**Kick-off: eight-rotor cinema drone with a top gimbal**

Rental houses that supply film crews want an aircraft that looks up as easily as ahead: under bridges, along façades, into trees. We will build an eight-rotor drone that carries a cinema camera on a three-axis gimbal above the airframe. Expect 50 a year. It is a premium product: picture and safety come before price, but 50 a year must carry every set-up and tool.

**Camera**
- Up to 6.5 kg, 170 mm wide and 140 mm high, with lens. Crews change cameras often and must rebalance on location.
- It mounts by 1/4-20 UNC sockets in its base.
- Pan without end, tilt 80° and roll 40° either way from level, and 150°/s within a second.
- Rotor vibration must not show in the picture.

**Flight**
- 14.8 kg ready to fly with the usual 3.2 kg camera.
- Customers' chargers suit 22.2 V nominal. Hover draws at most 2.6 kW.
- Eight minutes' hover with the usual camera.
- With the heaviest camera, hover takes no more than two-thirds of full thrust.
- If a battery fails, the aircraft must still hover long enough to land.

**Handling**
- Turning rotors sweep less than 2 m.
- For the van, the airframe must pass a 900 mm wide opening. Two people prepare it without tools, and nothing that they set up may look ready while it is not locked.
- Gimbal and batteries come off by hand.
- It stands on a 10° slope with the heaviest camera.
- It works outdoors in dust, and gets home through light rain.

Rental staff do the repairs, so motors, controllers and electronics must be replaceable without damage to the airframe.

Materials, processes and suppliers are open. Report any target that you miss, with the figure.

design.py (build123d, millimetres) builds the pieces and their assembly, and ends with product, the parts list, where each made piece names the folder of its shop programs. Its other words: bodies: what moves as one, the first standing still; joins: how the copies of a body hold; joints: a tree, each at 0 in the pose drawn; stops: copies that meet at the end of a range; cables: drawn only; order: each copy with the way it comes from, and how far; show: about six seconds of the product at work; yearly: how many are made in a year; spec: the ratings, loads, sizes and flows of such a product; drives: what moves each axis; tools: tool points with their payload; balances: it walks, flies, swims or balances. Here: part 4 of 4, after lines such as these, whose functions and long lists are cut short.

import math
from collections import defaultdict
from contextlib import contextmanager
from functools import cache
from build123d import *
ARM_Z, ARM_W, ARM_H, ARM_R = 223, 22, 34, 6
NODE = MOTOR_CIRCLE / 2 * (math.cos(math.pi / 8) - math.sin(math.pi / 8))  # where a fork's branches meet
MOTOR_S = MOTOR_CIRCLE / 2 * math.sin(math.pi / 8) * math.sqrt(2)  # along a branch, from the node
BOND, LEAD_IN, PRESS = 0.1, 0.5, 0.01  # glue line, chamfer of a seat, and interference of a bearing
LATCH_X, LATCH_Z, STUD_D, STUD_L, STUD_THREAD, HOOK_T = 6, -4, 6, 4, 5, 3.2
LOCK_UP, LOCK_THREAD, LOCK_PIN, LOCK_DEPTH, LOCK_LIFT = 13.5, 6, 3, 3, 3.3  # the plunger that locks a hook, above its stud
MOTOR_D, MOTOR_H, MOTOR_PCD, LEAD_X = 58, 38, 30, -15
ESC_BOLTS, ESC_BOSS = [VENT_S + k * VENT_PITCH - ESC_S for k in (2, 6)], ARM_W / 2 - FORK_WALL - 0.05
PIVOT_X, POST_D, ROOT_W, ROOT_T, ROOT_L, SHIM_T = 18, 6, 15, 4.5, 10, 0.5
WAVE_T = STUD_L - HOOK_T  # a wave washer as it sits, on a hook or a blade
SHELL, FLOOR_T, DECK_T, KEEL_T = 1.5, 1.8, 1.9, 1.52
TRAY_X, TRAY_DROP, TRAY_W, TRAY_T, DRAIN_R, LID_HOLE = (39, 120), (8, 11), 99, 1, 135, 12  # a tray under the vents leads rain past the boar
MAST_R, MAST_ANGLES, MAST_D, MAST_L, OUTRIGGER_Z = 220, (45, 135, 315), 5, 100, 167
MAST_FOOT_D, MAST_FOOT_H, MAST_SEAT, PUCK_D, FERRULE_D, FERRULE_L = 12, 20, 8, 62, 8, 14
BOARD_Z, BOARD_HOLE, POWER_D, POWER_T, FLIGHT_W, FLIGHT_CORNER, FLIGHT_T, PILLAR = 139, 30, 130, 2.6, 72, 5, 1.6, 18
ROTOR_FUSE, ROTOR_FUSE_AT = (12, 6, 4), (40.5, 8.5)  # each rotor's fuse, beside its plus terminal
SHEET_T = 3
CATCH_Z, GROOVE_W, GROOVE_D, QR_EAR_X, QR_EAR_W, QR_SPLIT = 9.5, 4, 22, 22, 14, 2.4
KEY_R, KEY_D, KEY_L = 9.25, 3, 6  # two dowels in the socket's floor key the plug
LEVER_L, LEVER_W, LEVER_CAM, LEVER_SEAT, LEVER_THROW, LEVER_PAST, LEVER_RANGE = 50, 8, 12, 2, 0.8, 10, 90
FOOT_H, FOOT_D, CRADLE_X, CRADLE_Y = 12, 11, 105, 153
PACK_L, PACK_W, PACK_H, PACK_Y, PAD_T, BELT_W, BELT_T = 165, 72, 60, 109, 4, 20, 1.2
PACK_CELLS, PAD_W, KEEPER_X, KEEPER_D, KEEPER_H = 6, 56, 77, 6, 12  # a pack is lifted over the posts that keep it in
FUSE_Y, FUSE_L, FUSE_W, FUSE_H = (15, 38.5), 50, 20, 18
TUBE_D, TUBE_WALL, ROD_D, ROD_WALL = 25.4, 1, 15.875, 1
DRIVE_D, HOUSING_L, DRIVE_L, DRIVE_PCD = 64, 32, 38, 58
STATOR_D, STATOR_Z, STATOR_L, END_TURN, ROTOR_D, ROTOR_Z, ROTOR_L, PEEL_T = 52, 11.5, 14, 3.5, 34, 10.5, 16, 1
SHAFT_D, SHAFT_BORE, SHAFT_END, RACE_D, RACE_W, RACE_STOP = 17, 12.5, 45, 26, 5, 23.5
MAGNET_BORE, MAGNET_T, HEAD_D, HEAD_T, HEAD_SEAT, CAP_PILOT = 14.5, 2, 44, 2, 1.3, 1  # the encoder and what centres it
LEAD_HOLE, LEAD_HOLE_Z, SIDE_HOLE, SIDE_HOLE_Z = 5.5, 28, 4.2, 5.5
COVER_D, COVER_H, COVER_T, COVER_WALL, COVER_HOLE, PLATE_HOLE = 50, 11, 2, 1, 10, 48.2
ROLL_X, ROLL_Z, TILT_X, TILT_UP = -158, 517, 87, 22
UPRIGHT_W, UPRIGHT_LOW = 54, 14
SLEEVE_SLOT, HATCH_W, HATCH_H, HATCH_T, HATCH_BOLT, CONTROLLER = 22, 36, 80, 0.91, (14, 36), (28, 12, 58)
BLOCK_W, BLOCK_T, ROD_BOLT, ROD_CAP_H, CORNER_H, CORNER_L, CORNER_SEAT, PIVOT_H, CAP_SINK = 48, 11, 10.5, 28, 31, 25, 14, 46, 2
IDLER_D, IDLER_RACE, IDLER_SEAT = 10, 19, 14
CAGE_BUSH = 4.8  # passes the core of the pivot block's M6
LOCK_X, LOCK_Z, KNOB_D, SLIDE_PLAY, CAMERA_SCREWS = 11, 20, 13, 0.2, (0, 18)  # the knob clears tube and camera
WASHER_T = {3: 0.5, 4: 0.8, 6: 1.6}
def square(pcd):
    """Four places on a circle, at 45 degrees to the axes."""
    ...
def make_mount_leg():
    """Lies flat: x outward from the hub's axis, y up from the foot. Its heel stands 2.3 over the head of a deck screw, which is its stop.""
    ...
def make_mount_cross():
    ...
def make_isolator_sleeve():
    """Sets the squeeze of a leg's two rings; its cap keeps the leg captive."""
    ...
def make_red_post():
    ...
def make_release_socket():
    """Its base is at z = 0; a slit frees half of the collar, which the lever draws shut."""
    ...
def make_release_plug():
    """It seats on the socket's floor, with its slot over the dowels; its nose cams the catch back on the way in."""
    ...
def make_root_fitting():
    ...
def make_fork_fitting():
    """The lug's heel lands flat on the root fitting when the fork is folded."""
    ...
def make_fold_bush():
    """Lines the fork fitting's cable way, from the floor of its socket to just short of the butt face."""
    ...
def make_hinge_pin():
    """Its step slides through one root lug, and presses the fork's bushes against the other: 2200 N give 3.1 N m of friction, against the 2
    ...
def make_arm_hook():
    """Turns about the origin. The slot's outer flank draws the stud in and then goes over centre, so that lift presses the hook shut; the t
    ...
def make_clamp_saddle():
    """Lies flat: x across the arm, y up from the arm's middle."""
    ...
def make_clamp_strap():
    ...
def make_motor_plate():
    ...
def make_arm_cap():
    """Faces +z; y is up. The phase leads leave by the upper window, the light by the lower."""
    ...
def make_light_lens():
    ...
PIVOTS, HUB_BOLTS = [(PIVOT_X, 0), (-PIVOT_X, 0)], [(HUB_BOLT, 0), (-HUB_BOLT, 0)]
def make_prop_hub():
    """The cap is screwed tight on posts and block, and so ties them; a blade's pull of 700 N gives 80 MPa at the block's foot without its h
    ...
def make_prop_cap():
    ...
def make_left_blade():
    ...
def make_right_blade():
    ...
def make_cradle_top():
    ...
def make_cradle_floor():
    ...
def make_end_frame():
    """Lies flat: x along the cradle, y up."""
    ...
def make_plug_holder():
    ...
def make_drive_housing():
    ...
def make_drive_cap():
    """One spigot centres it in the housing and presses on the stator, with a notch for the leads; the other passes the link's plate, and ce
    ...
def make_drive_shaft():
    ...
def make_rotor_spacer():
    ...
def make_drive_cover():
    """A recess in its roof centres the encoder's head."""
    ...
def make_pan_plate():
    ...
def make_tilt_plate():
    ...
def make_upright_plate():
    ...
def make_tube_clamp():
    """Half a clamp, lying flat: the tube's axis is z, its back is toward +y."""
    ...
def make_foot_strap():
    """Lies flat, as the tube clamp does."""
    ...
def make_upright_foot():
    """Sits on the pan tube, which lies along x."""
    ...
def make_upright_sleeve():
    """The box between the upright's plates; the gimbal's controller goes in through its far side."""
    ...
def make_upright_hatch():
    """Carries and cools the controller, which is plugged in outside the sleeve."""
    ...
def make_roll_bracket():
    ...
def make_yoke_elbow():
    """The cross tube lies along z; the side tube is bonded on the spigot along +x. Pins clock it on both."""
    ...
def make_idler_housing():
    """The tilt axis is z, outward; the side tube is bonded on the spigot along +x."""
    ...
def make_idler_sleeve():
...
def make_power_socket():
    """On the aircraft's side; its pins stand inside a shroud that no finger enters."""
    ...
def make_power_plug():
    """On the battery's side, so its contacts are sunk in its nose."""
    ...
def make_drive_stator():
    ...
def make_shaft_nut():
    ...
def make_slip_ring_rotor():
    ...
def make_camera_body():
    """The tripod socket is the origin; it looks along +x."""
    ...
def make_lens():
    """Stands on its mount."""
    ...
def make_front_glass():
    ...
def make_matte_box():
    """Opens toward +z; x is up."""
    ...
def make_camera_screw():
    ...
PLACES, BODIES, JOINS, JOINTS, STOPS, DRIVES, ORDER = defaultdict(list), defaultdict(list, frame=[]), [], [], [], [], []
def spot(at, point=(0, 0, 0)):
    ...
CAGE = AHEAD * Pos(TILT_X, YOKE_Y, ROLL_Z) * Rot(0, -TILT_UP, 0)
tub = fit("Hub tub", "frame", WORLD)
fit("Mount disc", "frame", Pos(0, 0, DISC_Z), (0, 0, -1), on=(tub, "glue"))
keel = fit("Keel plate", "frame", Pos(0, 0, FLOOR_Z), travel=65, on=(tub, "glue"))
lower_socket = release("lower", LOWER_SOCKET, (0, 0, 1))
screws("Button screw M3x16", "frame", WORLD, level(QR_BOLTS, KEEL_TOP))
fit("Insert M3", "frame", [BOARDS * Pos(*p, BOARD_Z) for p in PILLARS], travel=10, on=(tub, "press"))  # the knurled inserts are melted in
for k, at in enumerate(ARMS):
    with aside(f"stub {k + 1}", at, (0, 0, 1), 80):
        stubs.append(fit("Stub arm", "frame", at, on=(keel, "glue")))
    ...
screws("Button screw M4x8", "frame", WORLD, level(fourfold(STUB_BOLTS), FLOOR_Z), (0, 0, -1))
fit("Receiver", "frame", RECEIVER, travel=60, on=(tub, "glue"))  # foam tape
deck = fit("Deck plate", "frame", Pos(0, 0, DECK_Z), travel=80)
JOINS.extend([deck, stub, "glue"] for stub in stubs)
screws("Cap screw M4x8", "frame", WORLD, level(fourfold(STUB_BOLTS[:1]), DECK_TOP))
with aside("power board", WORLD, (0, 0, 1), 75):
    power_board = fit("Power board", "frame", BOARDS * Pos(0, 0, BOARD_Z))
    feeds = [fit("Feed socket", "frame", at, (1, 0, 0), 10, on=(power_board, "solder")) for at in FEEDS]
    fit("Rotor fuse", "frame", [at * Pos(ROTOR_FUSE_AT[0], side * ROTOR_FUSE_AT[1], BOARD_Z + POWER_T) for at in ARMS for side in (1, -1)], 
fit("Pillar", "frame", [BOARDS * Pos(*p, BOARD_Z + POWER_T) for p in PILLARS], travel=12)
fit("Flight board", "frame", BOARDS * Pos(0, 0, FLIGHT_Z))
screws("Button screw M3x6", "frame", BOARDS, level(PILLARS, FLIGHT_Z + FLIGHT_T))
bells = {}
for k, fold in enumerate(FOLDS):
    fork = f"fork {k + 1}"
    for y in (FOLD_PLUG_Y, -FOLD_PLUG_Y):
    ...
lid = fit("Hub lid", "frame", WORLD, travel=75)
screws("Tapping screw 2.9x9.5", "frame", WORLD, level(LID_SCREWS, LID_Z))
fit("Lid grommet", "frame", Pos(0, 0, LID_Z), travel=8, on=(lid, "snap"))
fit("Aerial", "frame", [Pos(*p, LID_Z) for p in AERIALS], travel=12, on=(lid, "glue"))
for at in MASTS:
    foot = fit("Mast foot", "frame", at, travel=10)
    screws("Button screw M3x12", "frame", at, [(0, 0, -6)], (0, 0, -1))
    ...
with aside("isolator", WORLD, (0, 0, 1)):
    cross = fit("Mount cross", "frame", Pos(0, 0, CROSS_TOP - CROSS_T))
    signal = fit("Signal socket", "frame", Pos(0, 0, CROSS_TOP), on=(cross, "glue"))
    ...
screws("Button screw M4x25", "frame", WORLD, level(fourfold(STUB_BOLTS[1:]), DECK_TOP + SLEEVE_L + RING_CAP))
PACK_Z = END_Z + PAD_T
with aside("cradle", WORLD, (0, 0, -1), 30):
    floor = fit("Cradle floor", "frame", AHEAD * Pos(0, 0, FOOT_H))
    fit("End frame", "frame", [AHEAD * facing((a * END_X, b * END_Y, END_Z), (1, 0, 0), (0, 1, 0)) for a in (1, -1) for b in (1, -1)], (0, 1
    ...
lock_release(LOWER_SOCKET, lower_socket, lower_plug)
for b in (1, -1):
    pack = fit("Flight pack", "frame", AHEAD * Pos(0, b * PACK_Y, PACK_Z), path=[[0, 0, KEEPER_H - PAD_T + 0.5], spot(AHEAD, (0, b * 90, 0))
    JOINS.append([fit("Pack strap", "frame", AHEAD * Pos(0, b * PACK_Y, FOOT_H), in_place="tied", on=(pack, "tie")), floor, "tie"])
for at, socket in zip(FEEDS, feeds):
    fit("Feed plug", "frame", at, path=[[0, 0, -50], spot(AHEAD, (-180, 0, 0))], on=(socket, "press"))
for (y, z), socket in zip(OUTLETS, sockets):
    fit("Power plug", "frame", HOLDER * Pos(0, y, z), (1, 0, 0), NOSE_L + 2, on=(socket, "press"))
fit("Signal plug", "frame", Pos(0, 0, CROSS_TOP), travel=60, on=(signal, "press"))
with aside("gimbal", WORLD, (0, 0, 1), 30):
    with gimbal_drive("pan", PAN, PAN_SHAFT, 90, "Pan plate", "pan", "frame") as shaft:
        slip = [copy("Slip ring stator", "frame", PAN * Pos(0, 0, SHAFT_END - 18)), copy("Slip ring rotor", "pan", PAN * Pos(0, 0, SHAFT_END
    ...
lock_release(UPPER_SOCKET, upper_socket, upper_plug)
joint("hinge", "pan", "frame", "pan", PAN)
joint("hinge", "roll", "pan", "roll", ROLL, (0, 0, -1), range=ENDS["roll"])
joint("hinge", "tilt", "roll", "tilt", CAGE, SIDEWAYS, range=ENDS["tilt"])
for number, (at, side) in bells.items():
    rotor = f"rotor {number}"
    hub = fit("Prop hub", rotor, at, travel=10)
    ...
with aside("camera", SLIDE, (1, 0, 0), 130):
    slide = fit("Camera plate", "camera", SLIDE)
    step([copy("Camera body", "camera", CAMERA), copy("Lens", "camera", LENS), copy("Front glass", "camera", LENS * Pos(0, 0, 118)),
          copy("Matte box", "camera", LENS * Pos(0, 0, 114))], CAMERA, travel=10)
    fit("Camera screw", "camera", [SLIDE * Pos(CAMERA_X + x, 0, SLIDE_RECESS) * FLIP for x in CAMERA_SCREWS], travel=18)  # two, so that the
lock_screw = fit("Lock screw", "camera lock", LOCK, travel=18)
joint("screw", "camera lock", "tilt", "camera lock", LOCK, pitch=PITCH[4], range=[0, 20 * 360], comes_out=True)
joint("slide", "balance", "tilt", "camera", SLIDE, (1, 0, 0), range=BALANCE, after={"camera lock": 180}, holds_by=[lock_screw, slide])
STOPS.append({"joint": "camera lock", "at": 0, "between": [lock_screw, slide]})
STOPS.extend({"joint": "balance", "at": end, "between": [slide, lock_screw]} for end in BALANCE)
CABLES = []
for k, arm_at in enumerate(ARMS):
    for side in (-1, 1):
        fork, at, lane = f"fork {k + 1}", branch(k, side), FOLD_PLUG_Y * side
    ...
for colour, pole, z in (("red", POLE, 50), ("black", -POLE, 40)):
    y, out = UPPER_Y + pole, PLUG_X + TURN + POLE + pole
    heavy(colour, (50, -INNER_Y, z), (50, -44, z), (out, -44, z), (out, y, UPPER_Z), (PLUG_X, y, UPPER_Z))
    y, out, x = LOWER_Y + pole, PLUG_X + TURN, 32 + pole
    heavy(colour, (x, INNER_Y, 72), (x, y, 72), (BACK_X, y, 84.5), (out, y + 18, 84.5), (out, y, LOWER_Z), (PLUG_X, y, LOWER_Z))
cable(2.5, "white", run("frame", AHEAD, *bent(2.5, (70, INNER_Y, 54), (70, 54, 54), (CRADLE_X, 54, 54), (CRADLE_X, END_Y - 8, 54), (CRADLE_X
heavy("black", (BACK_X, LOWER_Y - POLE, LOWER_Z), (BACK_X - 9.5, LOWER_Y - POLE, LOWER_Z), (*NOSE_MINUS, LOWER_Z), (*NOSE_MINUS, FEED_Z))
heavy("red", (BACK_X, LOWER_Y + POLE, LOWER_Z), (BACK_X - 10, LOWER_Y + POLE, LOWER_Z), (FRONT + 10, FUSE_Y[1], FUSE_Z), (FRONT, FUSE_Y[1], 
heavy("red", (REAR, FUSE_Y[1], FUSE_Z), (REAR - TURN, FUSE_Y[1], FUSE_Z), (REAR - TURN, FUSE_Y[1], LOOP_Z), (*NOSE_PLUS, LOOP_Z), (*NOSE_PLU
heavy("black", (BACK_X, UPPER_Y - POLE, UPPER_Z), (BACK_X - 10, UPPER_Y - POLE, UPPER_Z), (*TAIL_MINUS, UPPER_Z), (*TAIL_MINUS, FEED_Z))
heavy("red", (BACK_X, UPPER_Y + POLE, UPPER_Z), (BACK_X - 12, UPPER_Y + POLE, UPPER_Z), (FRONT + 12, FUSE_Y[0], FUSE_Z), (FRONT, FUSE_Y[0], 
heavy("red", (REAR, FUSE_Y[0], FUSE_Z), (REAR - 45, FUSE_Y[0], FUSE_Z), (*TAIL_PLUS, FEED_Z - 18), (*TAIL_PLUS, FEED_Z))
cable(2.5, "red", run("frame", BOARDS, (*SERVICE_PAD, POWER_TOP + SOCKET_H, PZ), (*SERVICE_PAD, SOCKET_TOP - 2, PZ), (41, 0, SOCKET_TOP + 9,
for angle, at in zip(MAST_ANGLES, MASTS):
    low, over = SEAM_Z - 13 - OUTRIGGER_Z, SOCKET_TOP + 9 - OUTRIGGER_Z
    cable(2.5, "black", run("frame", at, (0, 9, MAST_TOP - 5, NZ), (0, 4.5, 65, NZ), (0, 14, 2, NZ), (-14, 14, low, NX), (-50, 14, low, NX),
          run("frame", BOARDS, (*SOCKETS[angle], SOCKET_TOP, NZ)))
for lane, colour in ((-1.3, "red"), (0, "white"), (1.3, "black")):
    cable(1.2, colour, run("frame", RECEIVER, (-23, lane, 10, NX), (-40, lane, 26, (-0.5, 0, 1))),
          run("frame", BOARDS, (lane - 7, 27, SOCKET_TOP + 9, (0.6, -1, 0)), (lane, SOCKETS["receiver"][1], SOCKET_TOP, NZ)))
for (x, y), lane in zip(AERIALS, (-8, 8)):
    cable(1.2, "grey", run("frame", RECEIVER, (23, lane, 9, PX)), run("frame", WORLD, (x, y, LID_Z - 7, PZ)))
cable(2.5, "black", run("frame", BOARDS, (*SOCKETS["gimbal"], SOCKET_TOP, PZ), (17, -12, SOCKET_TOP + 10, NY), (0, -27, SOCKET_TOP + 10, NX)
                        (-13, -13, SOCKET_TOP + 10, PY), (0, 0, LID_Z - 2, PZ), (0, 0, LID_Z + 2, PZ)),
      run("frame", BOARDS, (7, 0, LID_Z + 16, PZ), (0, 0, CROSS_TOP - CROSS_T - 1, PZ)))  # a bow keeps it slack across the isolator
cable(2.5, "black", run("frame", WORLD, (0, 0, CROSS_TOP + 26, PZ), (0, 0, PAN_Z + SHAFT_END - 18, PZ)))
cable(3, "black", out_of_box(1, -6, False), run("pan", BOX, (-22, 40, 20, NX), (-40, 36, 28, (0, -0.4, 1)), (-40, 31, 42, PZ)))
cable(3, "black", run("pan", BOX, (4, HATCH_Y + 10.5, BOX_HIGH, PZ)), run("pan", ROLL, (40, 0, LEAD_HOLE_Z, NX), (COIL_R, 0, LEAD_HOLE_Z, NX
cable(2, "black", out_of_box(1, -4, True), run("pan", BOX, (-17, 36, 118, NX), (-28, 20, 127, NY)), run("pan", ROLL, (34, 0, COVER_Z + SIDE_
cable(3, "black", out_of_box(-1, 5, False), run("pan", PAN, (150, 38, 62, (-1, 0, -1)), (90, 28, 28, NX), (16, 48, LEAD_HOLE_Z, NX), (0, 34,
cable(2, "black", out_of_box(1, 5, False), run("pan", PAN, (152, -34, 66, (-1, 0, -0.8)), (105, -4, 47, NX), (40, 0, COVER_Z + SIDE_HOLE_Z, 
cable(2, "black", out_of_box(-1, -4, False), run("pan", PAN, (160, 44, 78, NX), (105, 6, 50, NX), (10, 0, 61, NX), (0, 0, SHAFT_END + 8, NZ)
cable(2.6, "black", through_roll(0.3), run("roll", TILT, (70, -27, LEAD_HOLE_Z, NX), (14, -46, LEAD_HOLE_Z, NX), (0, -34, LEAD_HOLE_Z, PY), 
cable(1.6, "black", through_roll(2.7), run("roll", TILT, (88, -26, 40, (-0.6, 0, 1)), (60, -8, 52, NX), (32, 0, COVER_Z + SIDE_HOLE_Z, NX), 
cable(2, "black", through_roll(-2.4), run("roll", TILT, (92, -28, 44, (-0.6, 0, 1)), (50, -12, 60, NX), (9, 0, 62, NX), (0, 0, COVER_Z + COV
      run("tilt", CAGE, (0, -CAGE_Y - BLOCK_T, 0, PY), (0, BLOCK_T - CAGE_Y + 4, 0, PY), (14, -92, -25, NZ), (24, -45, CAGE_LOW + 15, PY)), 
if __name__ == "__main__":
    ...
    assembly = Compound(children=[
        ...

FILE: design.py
        *[at * make_mount_leg() for at in PLACES["Mount leg"]],  # Mount leg
        *[at * make_mount_cross() for at in PLACES["Mount cross"]],  # Mount cross
        *[at * make_isolator_sleeve() for at in PLACES["Isolator sleeve"]],  # Isolator sleeve
        *[at * make_red_post() for at in PLACES["Red post"]],  # Red post
        *[at * make_release_socket() for at in PLACES["Release socket"]],  # Release socket
        *[at * make_release_plug() for at in PLACES["Release plug"]],  # Release plug
        *[at * make_root_fitting() for at in PLACES["Root fitting"]],  # Root fitting
        *[at * make_fork_fitting() for at in PLACES["Fork fitting"]],  # Fork fitting
        *[at * make_fold_bush() for at in PLACES["Fold bush"]],  # Fold bush
        *[at * make_hinge_pin() for at in PLACES["Hinge pin"]],  # Hinge pin
        *[at * make_arm_hook() for at in PLACES["Arm hook"]],  # Arm hook
        *[at * make_clamp_saddle() for at in PLACES["Clamp saddle"]],  # Clamp saddle
        *[at * make_clamp_strap() for at in PLACES["Clamp strap"]],  # Clamp strap
        *[at * make_motor_plate() for at in PLACES["Motor plate"]],  # Motor plate
        *[at * make_arm_cap() for at in PLACES["Arm cap"]],  # Arm cap
        *[at * make_light_lens() for at in PLACES["Light lens"]],  # Light lens

        *[at * make_prop_hub() for at in PLACES["Prop hub"]],  # Prop hub
        *[at * make_prop_cap() for at in PLACES["Prop cap"]],  # Prop cap
        *[at * make_cradle_top() for at in PLACES["Cradle top"]],  # Cradle top
        *[at * make_cradle_floor() for at in PLACES["Cradle floor"]],  # Cradle floor
        *[at * make_end_frame() for at in PLACES["End frame"]],  # End frame
        *[at * make_plug_holder() for at in PLACES["Plug holder"]],  # Plug holder
        *[at * make_drive_housing() for at in PLACES["Drive housing"]],  # Drive housing
        *[at * make_drive_cap() for at in PLACES["Drive cap"]],  # Drive cap
        *[at * make_drive_shaft() for at in PLACES["Drive shaft"]],  # Drive shaft
        *[at * make_rotor_spacer() for at in PLACES["Rotor spacer"]],  # Rotor spacer
        *[at * make_drive_cover() for at in PLACES["Drive cover"]],  # Drive cover
        *[at * make_pan_plate() for at in PLACES["Pan plate"]],  # Pan plate
        *[at * make_tilt_plate() for at in PLACES["Tilt plate"]],  # Tilt plate
        *[at * make_upright_plate() for at in PLACES["Upright plate"]],  # Upright plate
        *[at * make_tube_clamp() for at in PLACES["Tube clamp"]],  # Tube clamp
        *[at * make_foot_strap() for at in PLACES["Foot strap"]],  # Foot strap
        *[at * make_upright_foot() for at in PLACES["Upright foot"]],  # Upright foot
        *[at * make_upright_sleeve() for at in PLACES["Upright sleeve"]],  # Upright sleeve
        *[at * make_upright_hatch() for at in PLACES["Upright hatch"]],  # Upright hatch
        *[at * make_roll_bracket() for at in PLACES["Roll bracket"]],  # Roll bracket
        *[at * make_yoke_elbow() for at in PLACES["Yoke elbow"]],  # Yoke elbow
        *[at * make_idler_housing() for at in PLACES["Idler housing"]],  # Idler housing
        *[at * make_idler_sleeve() for at in PLACES["Idler sleeve"]],  # Idler sleeve
        *[at * make_pan_tube() for at in PLACES["Pan tube"]],  # Pan tube
        *[at * make_cross_tube() for at in PLACES["Cross tube"]],  # Cross tube
        *[at * make_idler_tube() for at in PLACES["Idler tube"]],  # Idler tube
        *[at * make_motor_tube() for at in PLACES["Motor tube"]],  # Motor tube
        *[at * make_cage_tube() for at in PLACES["Cage tube"]],  # Cage tube
        *[at * make_cage_rod() for at in PLACES["Cage rod"]],  # Cage rod
        *[at * make_rod_cap() for at in PLACES["Rod cap"]],  # Rod cap
        *[at * make_corner_block() for at in PLACES["Corner block"]],  # Corner block
        *[at * make_pivot_block() for at in PLACES["Pivot block"]],  # Pivot block
        *[at * make_camera_base() for at in PLACES["Camera base"]],  # Camera base
        *[at * make_camera_plate() for at in PLACES["Camera plate"]],  # Camera plate
        *[at * make_top_shoe() for at in PLACES["Top shoe"]],  # Top shoe
        *[at * make_motor_base() for at in PLACES["Motor base"]],  # Motor base
        *[at * make_motor_winding() for at in PLACES["Motor winding"]],  # Motor winding
        *[at * make_motor_bearing() for at in PLACES["Motor bearing"]],  # Motor bearing
        *[at * make_motor_bell() for at in PLACES["Motor bell"]],  # Motor bell
        *[at * make_motor_controller() for at in PLACES["Motor controller"]],  # Motor controller
        *[at * make_left_blade() for at in PLACES["Left blade"]],  # Left blade
        *[at * make_right_blade() for at in PLACES["Right blade"]],  # Right blade
        *[at * ring(POST_D + 0.2, ROOT_W - 1, SHIM_T) for at in PLACES["Friction washer"]],  # Friction washer
        *[at * make_hinge_bush() for at in PLACES["Hinge bush"]],  # Hinge bush
        *[at * make_lead_grommet() for at in PLACES["Lead grommet"]],  # Lead grommet
        *[at * cable_bush(COVER_HOLE, 1.5, barb=True) for at in PLACES["Cover bush"]],  # Cover bush
        *[at * cable_bush(LEAD_HOLE, 5.5) for at in PLACES["Housing bush"]],  # Housing bush
        *[at * cable_bush(SIDE_HOLE, 1.2, barb=True) for at in PLACES["Encoder bush"]],  # Encoder bush
        *[at * cable_bush(CAGE_BUSH, 2 * BLOCK_T - 2, wall=0.6) for at in PLACES["Cage bush"]],  # Cage bush
        *[at * cable_bush(LID_HOLE, SHELL, barb=True, wall=LID_HOLE / 2 - 1.25) for at in PLACES["Lid grommet"]],  # Lid grommet
        *[at * tube_plug(TUBE_D, TUBE_WALL) for at in PLACES["Tube plug"]],  # Tube plug
        *[at * tube_plug(ROD_D, ROD_WALL) for at in PLACES["Rod plug"]],  # Rod plug
        *[at * make_latch_stud() for at in PLACES["Latch stud"]],  # Latch stud
        *[at * make_hook_lock() for at in PLACES["Hook lock"]],  # Hook lock
        *[at * make_hook_knob() for at in PLACES["Hook knob"]],  # Hook knob
        *[at * pin(6, 1.8) for at in PLACES["Spring pin 3x6"]],  # Spring pin 3x6
        *[at * pin(22, 1.8) for at in PLACES["Spring pin 3x22"]],  # Spring pin 3x22
        *[at * pin(26, 1.8) for at in PLACES["Spring pin 3x26"]],  # Spring pin 3x26
        *[at * pin(30, 1.8) for at in PLACES["Spring pin 3x30"]],  # Spring pin 3x30
        *[at * pin(40, 1.8) for at in PLACES["Spring pin 3x40"]],  # Spring pin 3x40
        *[at * pin(KEY_L) for at in PLACES["Key dowel"]],  # Key dowel
        *[at * make_stop_pin() for at in PLACES["Stop pin"]],  # Stop pin
        *[at * make_disc_spring() for at in PLACES["Disc spring"]],  # Disc spring
        *[at * ring(6.4, 12, WAVE_T) for at in PLACES["Wave washer M6"]],  # Wave washer M6
        *[at * ring(3.2, 7, WASHER_T[3]) for at in PLACES["Washer M3"]],  # Washer M3
        *[at * ring(6.4, 12, WASHER_T[6]) for at in PLACES["Washer M6"]],  # Washer M6
        *[at * ring(3, 4, 6, -6) for at in PLACES["Insert M3"]],  # Insert M3
        *[at * lock_nut(3) for at in PLACES["Lock nut M3"]],  # Lock nut M3
        *[at * lock_nut(4) for at in PLACES["Lock nut M4"]],  # Lock nut M4
        *[at * lock_nut(5) for at in PLACES["Lock nut M5"]],  # Lock nut M5
        *[at * make_signal_socket() for at in PLACES["Signal socket"]],  # Signal socket
        *[at * make_signal_plug() for at in PLACES["Signal plug"]],  # Signal plug
        *[at * make_fold_socket() for at in PLACES["Fold socket"]],  # Fold socket
        *[at * make_fold_plug() for at in PLACES["Fold plug"]],  # Fold plug
        *[at * case(FUSE_L, FUSE_W, FUSE_H, 2) for at in PLACES["Fuse"]],  # Fuse
        *[at * case(*ROTOR_FUSE, 0.5) for at in PLACES["Rotor fuse"]],  # Rotor fuse
        *[at * ring(SHAFT_D + 0.1, SHAFT_D + 2.8, PEEL_T) for at in PLACES["Peel shim"]],  # Peel shim
        *[at * make_pillar() for at in PLACES["Pillar"]],  # Pillar
        *[at * ring(3.2, 6, DRIVE_L) for at in PLACES["Nose spacer"]],  # Nose spacer
        *[at * case(46, 26, 14, 2) for at in PLACES["Receiver"]],  # Receiver
        *[at * make_aerial() for at in PLACES["Aerial"]],  # Aerial
        *[at * make_antenna() for at in PLACES["Antenna"]],  # Antenna
        *[at * ring(MAST_D + BOND, FERRULE_D, FERRULE_L, -5 - FERRULE_L) for at in PLACES["Antenna ferrule"]],  # Antenna ferrule
        *[at * make_isolator_ring() for at in PLACES["Isolator ring"]],  # Isolator ring
        *[at * make_clamp_lever() for at in PLACES["Clamp lever"]],  # Clamp lever
        *[at * make_clamp_stud() for at in PLACES["Clamp stud"]],  # Clamp stud
        *[at * ring(4.1, 9, LEVER_SEAT) for at in PLACES["Clamp washer"]],  # Clamp washer
        *[at * make_catch() for at in PLACES["Catch"]],  # Catch
        *[at * make_foot() for at in PLACES["Foot"]],  # Foot
        *[at * case(PACK_L - 20, PAD_W, PAD_T, 0.5) for at in PLACES["Pack pad"]],  # Pack pad
        *[at * ring(3, KEEPER_D, KEEPER_H) for at in PLACES["Pack keeper"]],  # Pack keeper
        *[at * make_flight_pack() for at in PLACES["Flight pack"]],  # Flight pack
        *[at * belt(PACK_L, PACK_Z + PACK_H - FOOT_H) for at in PLACES["Pack strap"]],  # Pack strap
        *[at * make_power_socket() for at in PLACES["Power socket"]],  # Power socket
        *[at * make_power_plug() for at in PLACES["Power plug"]],  # Power plug
        *[at * make_power_socket() for at in PLACES["Feed socket"]],  # Feed socket
        *[at * make_power_plug() for at in PLACES["Feed plug"]],  # Feed plug
        *[at * case(22, 16, 14, 1.5) for at in PLACES["Cell alarm"]],  # Cell alarm
        *[at * outer_ring(SHAFT_D, RACE_D, RACE_W) for at in PLACES["Bearing 6803 outer"]],  # Bearing 6803 outer
        *[at * inner_ring(SHAFT_D, RACE_D, RACE_W) for at in PLACES["Bearing 6803 inner"]],  # Bearing 6803 inner
        *[at * outer_ring(IDLER_D, IDLER_RACE, RACE_W) for at in PLACES["Bearing 6800 outer"]],  # Bearing 6800 outer
        *[at * inner_ring(IDLER_D, IDLER_RACE, RACE_W) for at in PLACES["Bearing 6800 inner"]],  # Bearing 6800 inner
        *[at * make_drive_stator() for at in PLACES["Drive stator"]],  # Drive stator
        *[at * ring(SHAFT_D + 0.04, ROTOR_D, ROTOR_L) for at in PLACES["Drive rotor"]],  # Drive rotor
        *[at * make_shaft_nut() for at in PLACES["Shaft nut"]],  # Shaft nut
        *[at * ring(MAGNET_BORE, MAGNET_BORE + 5, MAGNET_T) for at in PLACES["Encoder magnet"]],  # Encoder magnet
        *[at * ring(COVER_HOLE + 2, HEAD_D, HEAD_T) for at in PLACES["Encoder board"]],  # Encoder board
        *[at * ring(4.06, SHAFT_BORE - 0.1, 18) for at in PLACES["Slip ring stator"]],  # Slip ring stator
        *[at * make_slip_ring_rotor() for at in PLACES["Slip ring rotor"]],  # Slip ring rotor
        *[at * case(*CONTROLLER, 1.5) for at in PLACES["Gimbal controller"]],  # Gimbal controller
        *[at * case(28, UPRIGHT_W, 92, 2) for at in PLACES["Gimbal pack"]],  # Gimbal pack
        *[at * case(12, 8, 27, 1) for at in PLACES["Gimbal plug"]],  # Gimbal plug
        *[at * belt(DRIVE_L + 2 * SHEET_T + 28, UPRIGHT_W) for at in PLACES["Gimbal strap"]],  # Gimbal strap
        *[at * case(14, 24, 5, 0.8) for at in PLACES["Inertial sensor"]],  # Inertial sensor
        *[at * make_lock_screw() for at in PLACES["Lock screw"]],  # Lock screw
        *[at * make_camera_screw() for at in PLACES["Camera screw"]],  # Camera screw
        *[at * make_camera_body() for at in PLACES["Camera body"]],  # Camera body
        *[at * make_lens() for at in PLACES["Lens"]],  # Lens
        *[at * make_front_glass() for at in PLACES["Front glass"]],  # Front glass
        *[at * make_matte_box() for at in PLACES["Matte box"]],  # Matte box
        *[at * screw("ISO4762", 3, 16) for at in PLACES["Bright screw M3x16"]],  # Bright screw M3x16
        *[at * screw("ISO4762", 3, 25) for at in PLACES["Bright screw M3x25"]],  # Bright screw M3x25
        *[at * screw("ISO4762", 3, 50) for at in PLACES["Bright screw M3x50"]],  # Bright screw M3x50
        *[at * screw("ISO7380", 3, 6) for at in PLACES["Button screw M3x6"]],  # Button screw M3x6
        *[at * screw("ISO7380", 3, 8) for at in PLACES["Button screw M3x8"]],  # Button screw M3x8
        *[at * screw("ISO7380", 3, 10) for at in PLACES["Button screw M3x10"]],  # Button screw M3x10
        *[at * screw("ISO7380", 3, 12) for at in PLACES["Button screw M3x12"]],  # Button screw M3x12
        *[at * screw("ISO7380", 3, 16) for at in PLACES["Button screw M3x16"]],  # Button screw M3x16
        *[at * screw("ISO7380", 3, 25) for at in PLACES["Button screw M3x25"]],  # Button screw M3x25
        *[at * screw("ISO7380", 3, 30) for at in PLACES["Button screw M3x30"]],  # Button screw M3x30
        *[at * screw("ISO7380", 4, 8) for at in PLACES["Button screw M4x8"]],  # Button screw M4x8
        *[at * screw("ISO7380", 4, 10) for at in PLACES["Button screw M4x10"]],  # Button screw M4x10
        *[at * screw("ISO7380", 4, 25) for at in PLACES["Button screw M4x25"]],  # Button screw M4x25
        *[at * screw("ISO7380", 6, 35) for at in PLACES["Button screw M6x35"]],  # Button screw M6x35
        *[at * screw("ISO4762", 3, 8) for at in PLACES["Cap screw M3x8"]],  # Cap screw M3x8
        *[at * screw("ISO4762", 3, 12) for at in PLACES["Cap screw M3x12"]],  # Cap screw M3x12
        *[at * screw("ISO4762", 3, 16) for at in PLACES["Cap screw M3x16"]],  # Cap screw M3x16
        *[at * screw("ISO4762", 3, 40) for at in PLACES["Cap screw M3x40"]],  # Cap screw M3x40
        *[at * screw("ISO4762", 3, 45) for at in PLACES["Cap screw M3x45"]],  # Cap screw M3x45
        *[at * screw("ISO4762", 4, 8) for at in PLACES["Cap screw M4x8"]],  # Cap screw M4x8
        *[at * screw("TAPPING", 2.9, 9.5) for at in PLACES["Tapping screw 2.9x9.5"]],  # Tapping screw 2.9x9.5
    ])

AL6061, AL6063, AL7075, LAMINATE = "aluminium 6061-T6", "aluminium 6063-T6", "aluminium 7075-T6", "phenolic laminate"
BLACK, GREY, BRIGHT, CARBON, RED = "#1c1c1f anodised", "#38393c anodised", "aluminium", "#202124 plastic", "#c0202a plastic"
MOTOR = "brushless outrunner motor 58 x 38, 384 rpm/V, 22.2 V 350 W, 950 W peak"
CARBON_BLADE = "carbon folding propeller blade 18 x 6 inch with steel bush, in matched and balanced pairs"
HEAVY_PLUG = "keyed, anti-spark, 8 mm, 180 A, 300 A for 10 s"
ANTENNA = "satellite positioning antenna with compass, CAN, 5 V 0.5 W"
CAM_LEVER = "cam lever M4 x 20, 50 long, with thrust washer"
PLUNGER = "miniature spring index plunger M6, pin 3, 5 N"
TORQUE_MOTOR = "frameless torque motor 52 x 21, 22.2 V 20 W, 0.6 N m, 2 N m peak"
SLIP_RING = "capsule slip ring 12.4 mm, 6 ways 2 A"
GIMBAL_BATTERY = "lithium-polymer battery 6S 22.2 V 1.8 Ah with protection and thermistor"
CAMERA_KIT = "cinema camera with its battery, lens and matte box"


def made(name, material, finish, **words):
    return {name: {"folder": name.lower().replace(" ", "_"), "material": material, "finish": finish, **words}}


def bought(name, finish, grams, **words):
    return {"bought": name, "finish": finish, "grams": grams, **words}


def thread(male, d, pitch, start, end):
    return {"male": male, "d": d, "pitch": pitch, "from": list(start), "to": list(end)}


def spin(laps):
    return {f"rotor {number}": 1080 * laps for number in bells}


product = {
    "name": "Eight-rotor cinema drone with top gimbal",
    "yearly": 50,
    "pieces": {
        **made("Hub tub", "PA12", "#38393c plastic"),
        **made("Hub lid", "PA12", "#38393c plastic"),
        **made("Stub arm", AL6061, GREY),
        **made("Stub cover", AL6061, GREY),
        **made("Fork node", AL6061, GREY),
        **made("Fork shell", AL6063, GREY),
        **made("Deck plate", AL7075, BLACK),
        **made("Keel plate", AL7075, BLACK),
        **made("Mount disc", LAMINATE, CARBON),
        **made("Power board", "FR4", "green plastic"),
        **made("Flight board", "FR4", "green plastic"),
        **made("Light board", "FR4", "white plastic"),
        **made("Mast foot", AL6061, BRIGHT),
        **made("Mast", AL7075, BLACK),
        **made("Mount leg", AL6061, BRIGHT),
        **made("Mount cross", AL7075, BRIGHT),
        **made("Isolator sleeve", AL6061, BLACK),
        **made("Red post", AL6061, "#a02028 anodised"),
        **made("Release socket", AL6061, BLACK),
        **made("Release plug", AL6061, BLACK),
        **made("Root fitting", AL7075, BRIGHT),
        **made("Fork fitting", AL7075, BRIGHT),
        **made("Fold bush", "PA12", CARBON),
        **made("Hinge pin", "stainless steel 420", "stainless steel"),
        **made("Arm hook", AL7075, "#6a6d72 anodised"),
        **made("Clamp saddle", AL6061, BRIGHT),
        **made("Clamp strap", AL6061, BRIGHT),
        **made("Motor plate", AL6061, BRIGHT),
        **made("Arm cap", AL6061, BRIGHT),
        **made("Light lens", "acrylic", "#301416 plastic"),
        **made("Prop hub", AL7075, BLACK),
        **made("Prop cap", AL7075, BLACK),
        **made("Cradle top", AL7075, BLACK),
        **made("Cradle floor", LAMINATE, CARBON),
        **made("End frame", AL6061, "#45474a anodised"),
        **made("Plug holder", "PA12", CARBON),
        **made("Drive housing", AL6061, BLACK),
        **made("Drive cap", AL6061, BLACK),
        **made("Drive shaft", AL7075, BLACK),
        **made("Rotor spacer", AL6061, BRIGHT),
        **made("Drive cover", AL6061, BLACK),
        **made("Pan plate", LAMINATE, CARBON),
        **made("Tilt plate", LAMINATE, CARBON),
        **made("Upright plate", LAMINATE, CARBON),
        **made("Tube clamp", AL7075, BLACK),
        **made("Foot strap", AL7075, BLACK),
        **made("Upright foot", AL6061, BLACK),
        **made("Upright sleeve", "PA12", CARBON),
        **made("Upright hatch", AL6061, BLACK),
        **made("Roll bracket", AL6061, BLACK),
        **made("Yoke elbow", AL6061, BLACK),
        **made("Idler housing", AL6061, BLACK),
        **made("Idler sleeve", AL6061, BRIGHT),
        **made("Pan tube", AL6061, BLACK),
        **made("Cross tube", AL6061, BLACK),
        **made("Idler tube", AL6061, BLACK),
        **made("Motor tube", AL6061, BLACK),
        **made("Cage tube", AL6061, BLACK),
        **made("Cage rod", AL6061, BLACK),
        **made("Rod cap", AL6061, BLACK),
        **made("Corner block", AL6061, BLACK),
        **made("Pivot block", AL6061, BLACK),
        **made("Camera base", AL6061, BLACK),
        **made("Camera plate", AL6061, BLACK),
        **made("Top shoe", AL6061, BLACK),
        "Motor base": bought(MOTOR, BLACK, 45, threads=[thread(False, 4, 0.7, (*p, 0), (*p, 7)) for p in square(MOTOR_PCD)]),
        "Motor winding": bought(MOTOR, "copper", 80),
        "Motor bearing": bought(MOTOR, "steel", 2.5),
        "Motor bell": bought(MOTOR, BLACK, 60, threads=[thread(False, 3, 0.5, (*p, MOTOR_H), (*p, MOTOR_H - 6.4)) for p in HUB_BOLTS]),
        "Motor controller": bought("sine-wave motor controller 22.2 V 60 A with 5 V output", BLACK, 38,
                                   threads=[thread(False, 3, 0.5, (x, ESC_BOSS, 0), (x, ESC_BOSS - 6.5, 0)) for x in ESC_BOLTS]),
        "Left blade": bought("left-hand " + CARBON_BLADE, "#4a4a4e plastic", 15),
        "Right blade": bought("right-hand " + CARBON_BLADE, "#4a4a4e plastic", 15),
        "Friction washer": bought("acetal shim washer 6.2 x 14 x 0.5", CARBON, 0.1, material="acetal (POM)"),
        "Hinge bush": bought("flanged plain bush 6 x 8 x 4.8", "bronze", 1, material="phosphor bronze"),
        "Lead grommet": bought("oval grommet 11.5 x 5.5", "black rubber", 0.2, material="rubber"),
        "Cover bush": bought("snap bush 10 x 8", CARBON, 0.2, material="PA6"),
        "Housing bush": bought("cable bush 5.5 x 3.5", CARBON, 0.1, material="PA6"),
        "Encoder bush": bought("snap bush 4.2 x 2.2", CARBON, 0.1, material="PA6"),
        "Cage bush": bought("cable bush 4.8 x 3.6 x 20", CARBON, 0.3, material="PA6"),
        "Lid grommet": bought("sealing grommet 12 for a 2.5 cable", "black rubber", 0.5, material="rubber"),
        "Tube plug": bought("ribbed plug for 25.4 tube", CARBON, 1.6, material="TPE"),
        "Rod plug": bought("ribbed plug for 15.9 tube", CARBON, 0.7, material="TPE"),
        "Latch stud": bought("low-head shoulder screw 6 x 4, M5, class 10.9", "zinc steel", 3.5, material="alloy steel 42CrMo4", threads=[thread(True, STUD_THREAD, 0.8, (0, 0, 0), (0, 0, -6))]),
        "Hook lock": bought(PLUNGER, "stainless steel", 1.2, threads=[thread(True, LOCK_THREAD, 1, (0, 0, 0), (0, 0, 0.1 - HOOK_T))]),
        "Hook knob": bought(PLUNGER, BRIGHT, 1.6),
        "Spring pin 3x6": bought("coiled spring pin ISO 8750 3 x 6", "blackened steel", 0.2, material="spring steel"),
        "Spring pin 3x22": bought("coiled spring pin ISO 8750 3 x 22", "blackened steel", 0.8, material="spring steel"),
        "Spring pin 3x26": bought("coiled spring pin ISO 8750 3 x 26", "blackened steel", 0.9, material="spring steel"),
        "Spring pin 3x30": bought("coiled spring pin ISO 8750 3 x 30", "blackened steel", 1.1, material="spring steel"),
        "Spring pin 3x40": bought("coiled spring pin ISO 8750 3 x 40", "blackened steel", 1.4, material="spring steel"),
        "Key dowel": {"bought": "ISO2338 3x6"},
        "Stop pin": bought("stop bolt M3 x 5 with urethane-sleeved head 6 x 3.5", "black plastic", 0.7, threads=[thread(True, 3, 0.5, (0, 0, 0), (0, 0, -5))]),
        "Disc spring": bought("disc spring 12 x 5.2 x 0.6, free height 0.95, 550 N", "blackened steel", 0.4, material="spring steel"),
        "Wave washer M6": bought("wave washer 6.4 x 12 x 0.25, free height 1.5, 60 N at 0.8", "blackened steel", 0.2, material="spring steel"),
        "Washer M3": {"bought": "ISO7089 M3", "finish": "blackened steel"},
        "Washer M6": {"bought": "ISO7089 M6"},
        "Insert M3": {"bought": "INSERT M3x6"},
        "Lock nut M3": {"bought": "ISO10511 M3"},
        "Lock nut M4": {"bought": "ISO10511 M4"},
        "Lock nut M5": {"bought": "ISO7040 M5"},
        "Signal socket": bought("four-pole panel socket 12 mm", CARBON, 4),
        "Signal plug": bought("four-pole push-pull plug 10.4 mm", CARBON, 4),
        "Fold socket": bought("twin keyed three-pole socket, 60 A peak", CARBON, 5),
        "Fold plug": bought("keyed three-pole plug, 60 A peak", CARBON, 2.5),
        "Fuse": bought("MIDI fuse 200 A 58 V in its holder", CARBON, 24),
        "Rotor fuse": bought("surface-mounted fuse 60 A 60 V, 12 x 6 x 4", "white plastic", 1),
        "Peel shim": bought("laminated shim 17 x 19.8 x 1, leaves of 0.025", "brass", 0.6, material="brass C260"),
        "Pillar": bought("hexagon pillar M3 x 18, male and female", "aluminium", 1.3, material=AL6061,
                         threads=[thread(True, 3, 0.5, (0, 0, 0), (0, 0, -6)), thread(False, 3, 0.5, (0, 0, PILLAR), (0, 0, PILLAR - 7))]),
        "Nose spacer": bought("round spacer 6 x 3.2 x 38", "aluminium", 2, material=AL6061),
        "Receiver": bought("radio receiver 2.4 GHz 5 V 0.5 W", CARBON, 16),
        "Aerial": bought("stub aerial 2.4 GHz", "grey plastic", 3),
        "Antenna": bought(ANTENNA, "white plastic", 33),
        "Antenna ferrule": bought(ANTENNA, "#8a8c90 anodised", 1),
        "Isolator ring": bought("stepped isolator ring 16 x 7, free height 7.5, 30 Shore A, 23 N/mm", "black rubber", 1.5, material="silicone"),
        "Clamp lever": bought(CAM_LEVER, BLACK, 7),
        "Clamp stud": bought(CAM_LEVER, "stainless steel", 4, threads=[thread(True, 4, 0.7, (0, 0, -8), (0, 0, -QR_EAR_W - 6))]),
        "Clamp washer": bought(CAM_LEVER, "stainless steel", 0.8),
        "Catch": bought("spring index plunger M5", "stainless steel", 4, threads=[thread(True, 5, 0.8, (0, 0, 13), (0, 0, 2))]),
        "Foot": bought("screw-on bumper foot 11 x 12 with steel sleeve", "grey rubber", 1, material="rubber"),
        "Pack pad": bought("self-adhesive foam pad 145 x 56 x 4", "black rubber", 6, material="foam"),
        "Pack keeper": bought("round nylon pillar 6 x 12, tapped M3", CARBON, 0.3, material="PA6", threads=[thread(False, 3, 0.5, (0, 0, 0), (0, 0, KEEPER_H))]),
        "Flight pack": bought("lithium-polymer battery 6S 22.2 V 10 Ah 25C with protection and thermistor", "#a9a9ad plastic", 1380),
        "Pack strap": bought("hook-and-loop strap 20 x 600", "black fabric", 9, material="fabric"),
        "Power socket": bought(f"two-pole socket with shrouded pins, {HEAVY_PLUG}", RED, 18),
        "Power plug": bought(f"two-pole plug with sunk contacts, {HEAVY_PLUG}", RED, 18),
        "Feed socket": bought(f"two-pole board socket with shrouded pins, {HEAVY_PLUG}", CARBON, 18),
        "Feed plug": bought(f"two-pole plug with sunk contacts, {HEAVY_PLUG}, black", CARBON, 18),

        "Cell alarm": bought("cell voltage alarm for a 6S balance lead", "white plastic", 6),
        "Bearing 6803 outer": {"bought": "BEARING 6803"},
        "Bearing 6803 inner": {"bought": "BEARING 6803"},
        "Bearing 6800 outer": {"bought": "BEARING 6800"},
        "Bearing 6800 inner": {"bought": "BEARING 6800"},
        "Drive stator": bought(TORQUE_MOTOR, "copper", 125),
        "Drive rotor": bought(TORQUE_MOTOR, "steel", 45),
        "Shaft nut": bought("slotted bearing nut M17 x 1, 24 x 5", "steel", 8, material="steel C45", threads=[thread(False, SHAFT_D, 1, (0, 0, 0), (0, 0, 5))]),
        "Encoder magnet": bought("encoder magnet ring 19.5 x 14.5 x 2", "steel", 2),
        "Encoder board": bought("magnetic ring encoder head 5 V 0.2 W", "green plastic", 6),
        "Slip ring stator": bought(SLIP_RING, CARBON, 5),
        "Slip ring rotor": bought(SLIP_RING, CARBON, 2),
        "Gimbal controller": bought("three-axis gimbal controller 22.2 V, 15 A peak, 32-bit", "blue plastic", 32),
        "Gimbal pack": bought(GIMBAL_BATTERY, CARBON, 280),
        "Gimbal plug": bought(GIMBAL_BATTERY, "white plastic", 4),
        "Gimbal strap": bought("hook-and-loop strap 20 x 350", "black fabric", 5, material="fabric"),
        "Inertial sensor": bought("inertial sensor 5 V 0.1 W", "grey plastic", 5),
        "Lock screw": bought("knurled thumb screw M4 x 16, head 13 with hexagon socket", "stainless steel", 7, threads=[thread(True, 4, 0.7, (0, 0, 16), (0, 0, 0))]),
        "Camera screw": bought("camera screw 1/4-20 UNC with folding ring", "stainless steel", 6, threads=[thread(True, 6.35, 1.27, (0, 0, 0), (0, 0, -9.5))]),
        "Camera body": bought(CAMERA_KIT, CARBON, 1550, threads=[thread(False, 6.35, 1.27, (x, 0, 0), (x, 0, 7)) for x in CAMERA_SCREWS]),
        "Lens": bought(CAMERA_KIT, BLACK, 1250),
        "Front glass": bought(CAMERA_KIT, "#2c3550 plastic", 120, material="glass"),
        "Matte box": bought(CAMERA_KIT, BLACK, 280),
        "Bright screw M3x16": {"bought": "ISO4762 M3x16", "finish": "stainless steel"},
        "Bright screw M3x25": {"bought": "ISO4762 M3x25", "finish": "stainless steel"},
        "Bright screw M3x50": {"bought": "ISO4762 M3x50", "finish": "stainless steel"},
        "Button screw M3x6": {"bought": "ISO7380 M3x6", "finish": "blackened steel"},
        "Button screw M3x8": {"bought": "ISO7380 M3x8", "finish": "blackened steel"},
        "Button screw M3x10": {"bought": "ISO7380 M3x10", "finish": "blackened steel"},
        "Button screw M3x12": {"bought": "ISO7380 M3x12", "finish": "blackened steel"},
        "Button screw M3x16": {"bought": "ISO7380 M3x16", "finish": "blackened steel"},
        "Button screw M3x25": {"bought": "ISO7380 M3x25", "finish": "blackened steel"},
        "Button screw M3x30": {"bought": "ISO7380 M3x30", "finish": "stainless steel"},
        "Button screw M4x8": {"bought": "ISO7380 M4x8", "finish": "blackened steel"},
        "Button screw M4x10": {"bought": "ISO7380 M4x10", "finish": "blackened steel"},
        "Button screw M4x25": {"bought": "ISO7380 M4x25", "finish": "blackened steel"},
        "Button screw M6x35": {"bought": "ISO7380 M6x35", "finish": "stainless steel"},
        "Cap screw M3x8": {"bought": "ISO4762 M3x8", "finish": "blackened steel"},
        "Cap screw M3x12": {"bought": "ISO4762 M3x12", "finish": "blackened steel"},
        "Cap screw M3x16": {"bought": "ISO4762 M3x16", "finish": "blackened steel"},
        "Cap screw M3x40": {"bought": "ISO4762 M3x40", "finish": "blackened steel"},
        "Cap screw M3x45": {"bought": "ISO4762 M3x45", "finish": "blackened steel"},
        "Cap screw M4x8": {"bought": "ISO4762 M4x8", "finish": "blackened steel"},
        "Tapping screw 2.9x9.5": {"bought": "TAPPING 2.9x9.5", "finish": "blackened steel"},
    },
    "bodies": BODIES,
    "joins": JOINS,
    "joints": JOINTS,
    "stops": STOPS,
    "drives": DRIVES,
    "tools": [{"on": slide, "at": spot(CAGE), "payload_kg": 6.5}],
    "balances": True,
    "cables": CABLES,
    "order": ORDER,
    "show": [{"move": {**spin(1), "tilt": -TILT_UP}, "seconds": 1.2, "steady": True},
             {"move": {**spin(2), "pan": 100, "tilt": -55}, "seconds": 1.4, "steady": True},
             {"move": {**spin(3), "pan": 190, "tilt": 40, "roll": 28}, "seconds": 1.4, "steady": True},
             {"move": {**spin(4), "pan": 280, "tilt": -TILT_UP, "roll": -28}, "seconds": 1.4, "steady": True},
             {"move": {**spin(5), "pan": 360, "tilt": 0, "roll": 0}, "seconds": 1.2, "steady": True}],
    "spec": {"grams": 14800, "volts": 22.2, "watts": 2600, "mates": [["Camera screw-1", "1/4-20"]],
             "loads": [{"on": "Motor base-1", "newtons": 41, "way": [0, 0, 1]},  # a rotor's full thrust, and that of a fork's two
                       {"on": "Fork node-1", "newtons": 82, "way": [0, 0, 1], "at": [round(NODE + MOTOR_S / math.sqrt(2)), 0, ARM_Z]}]},
}
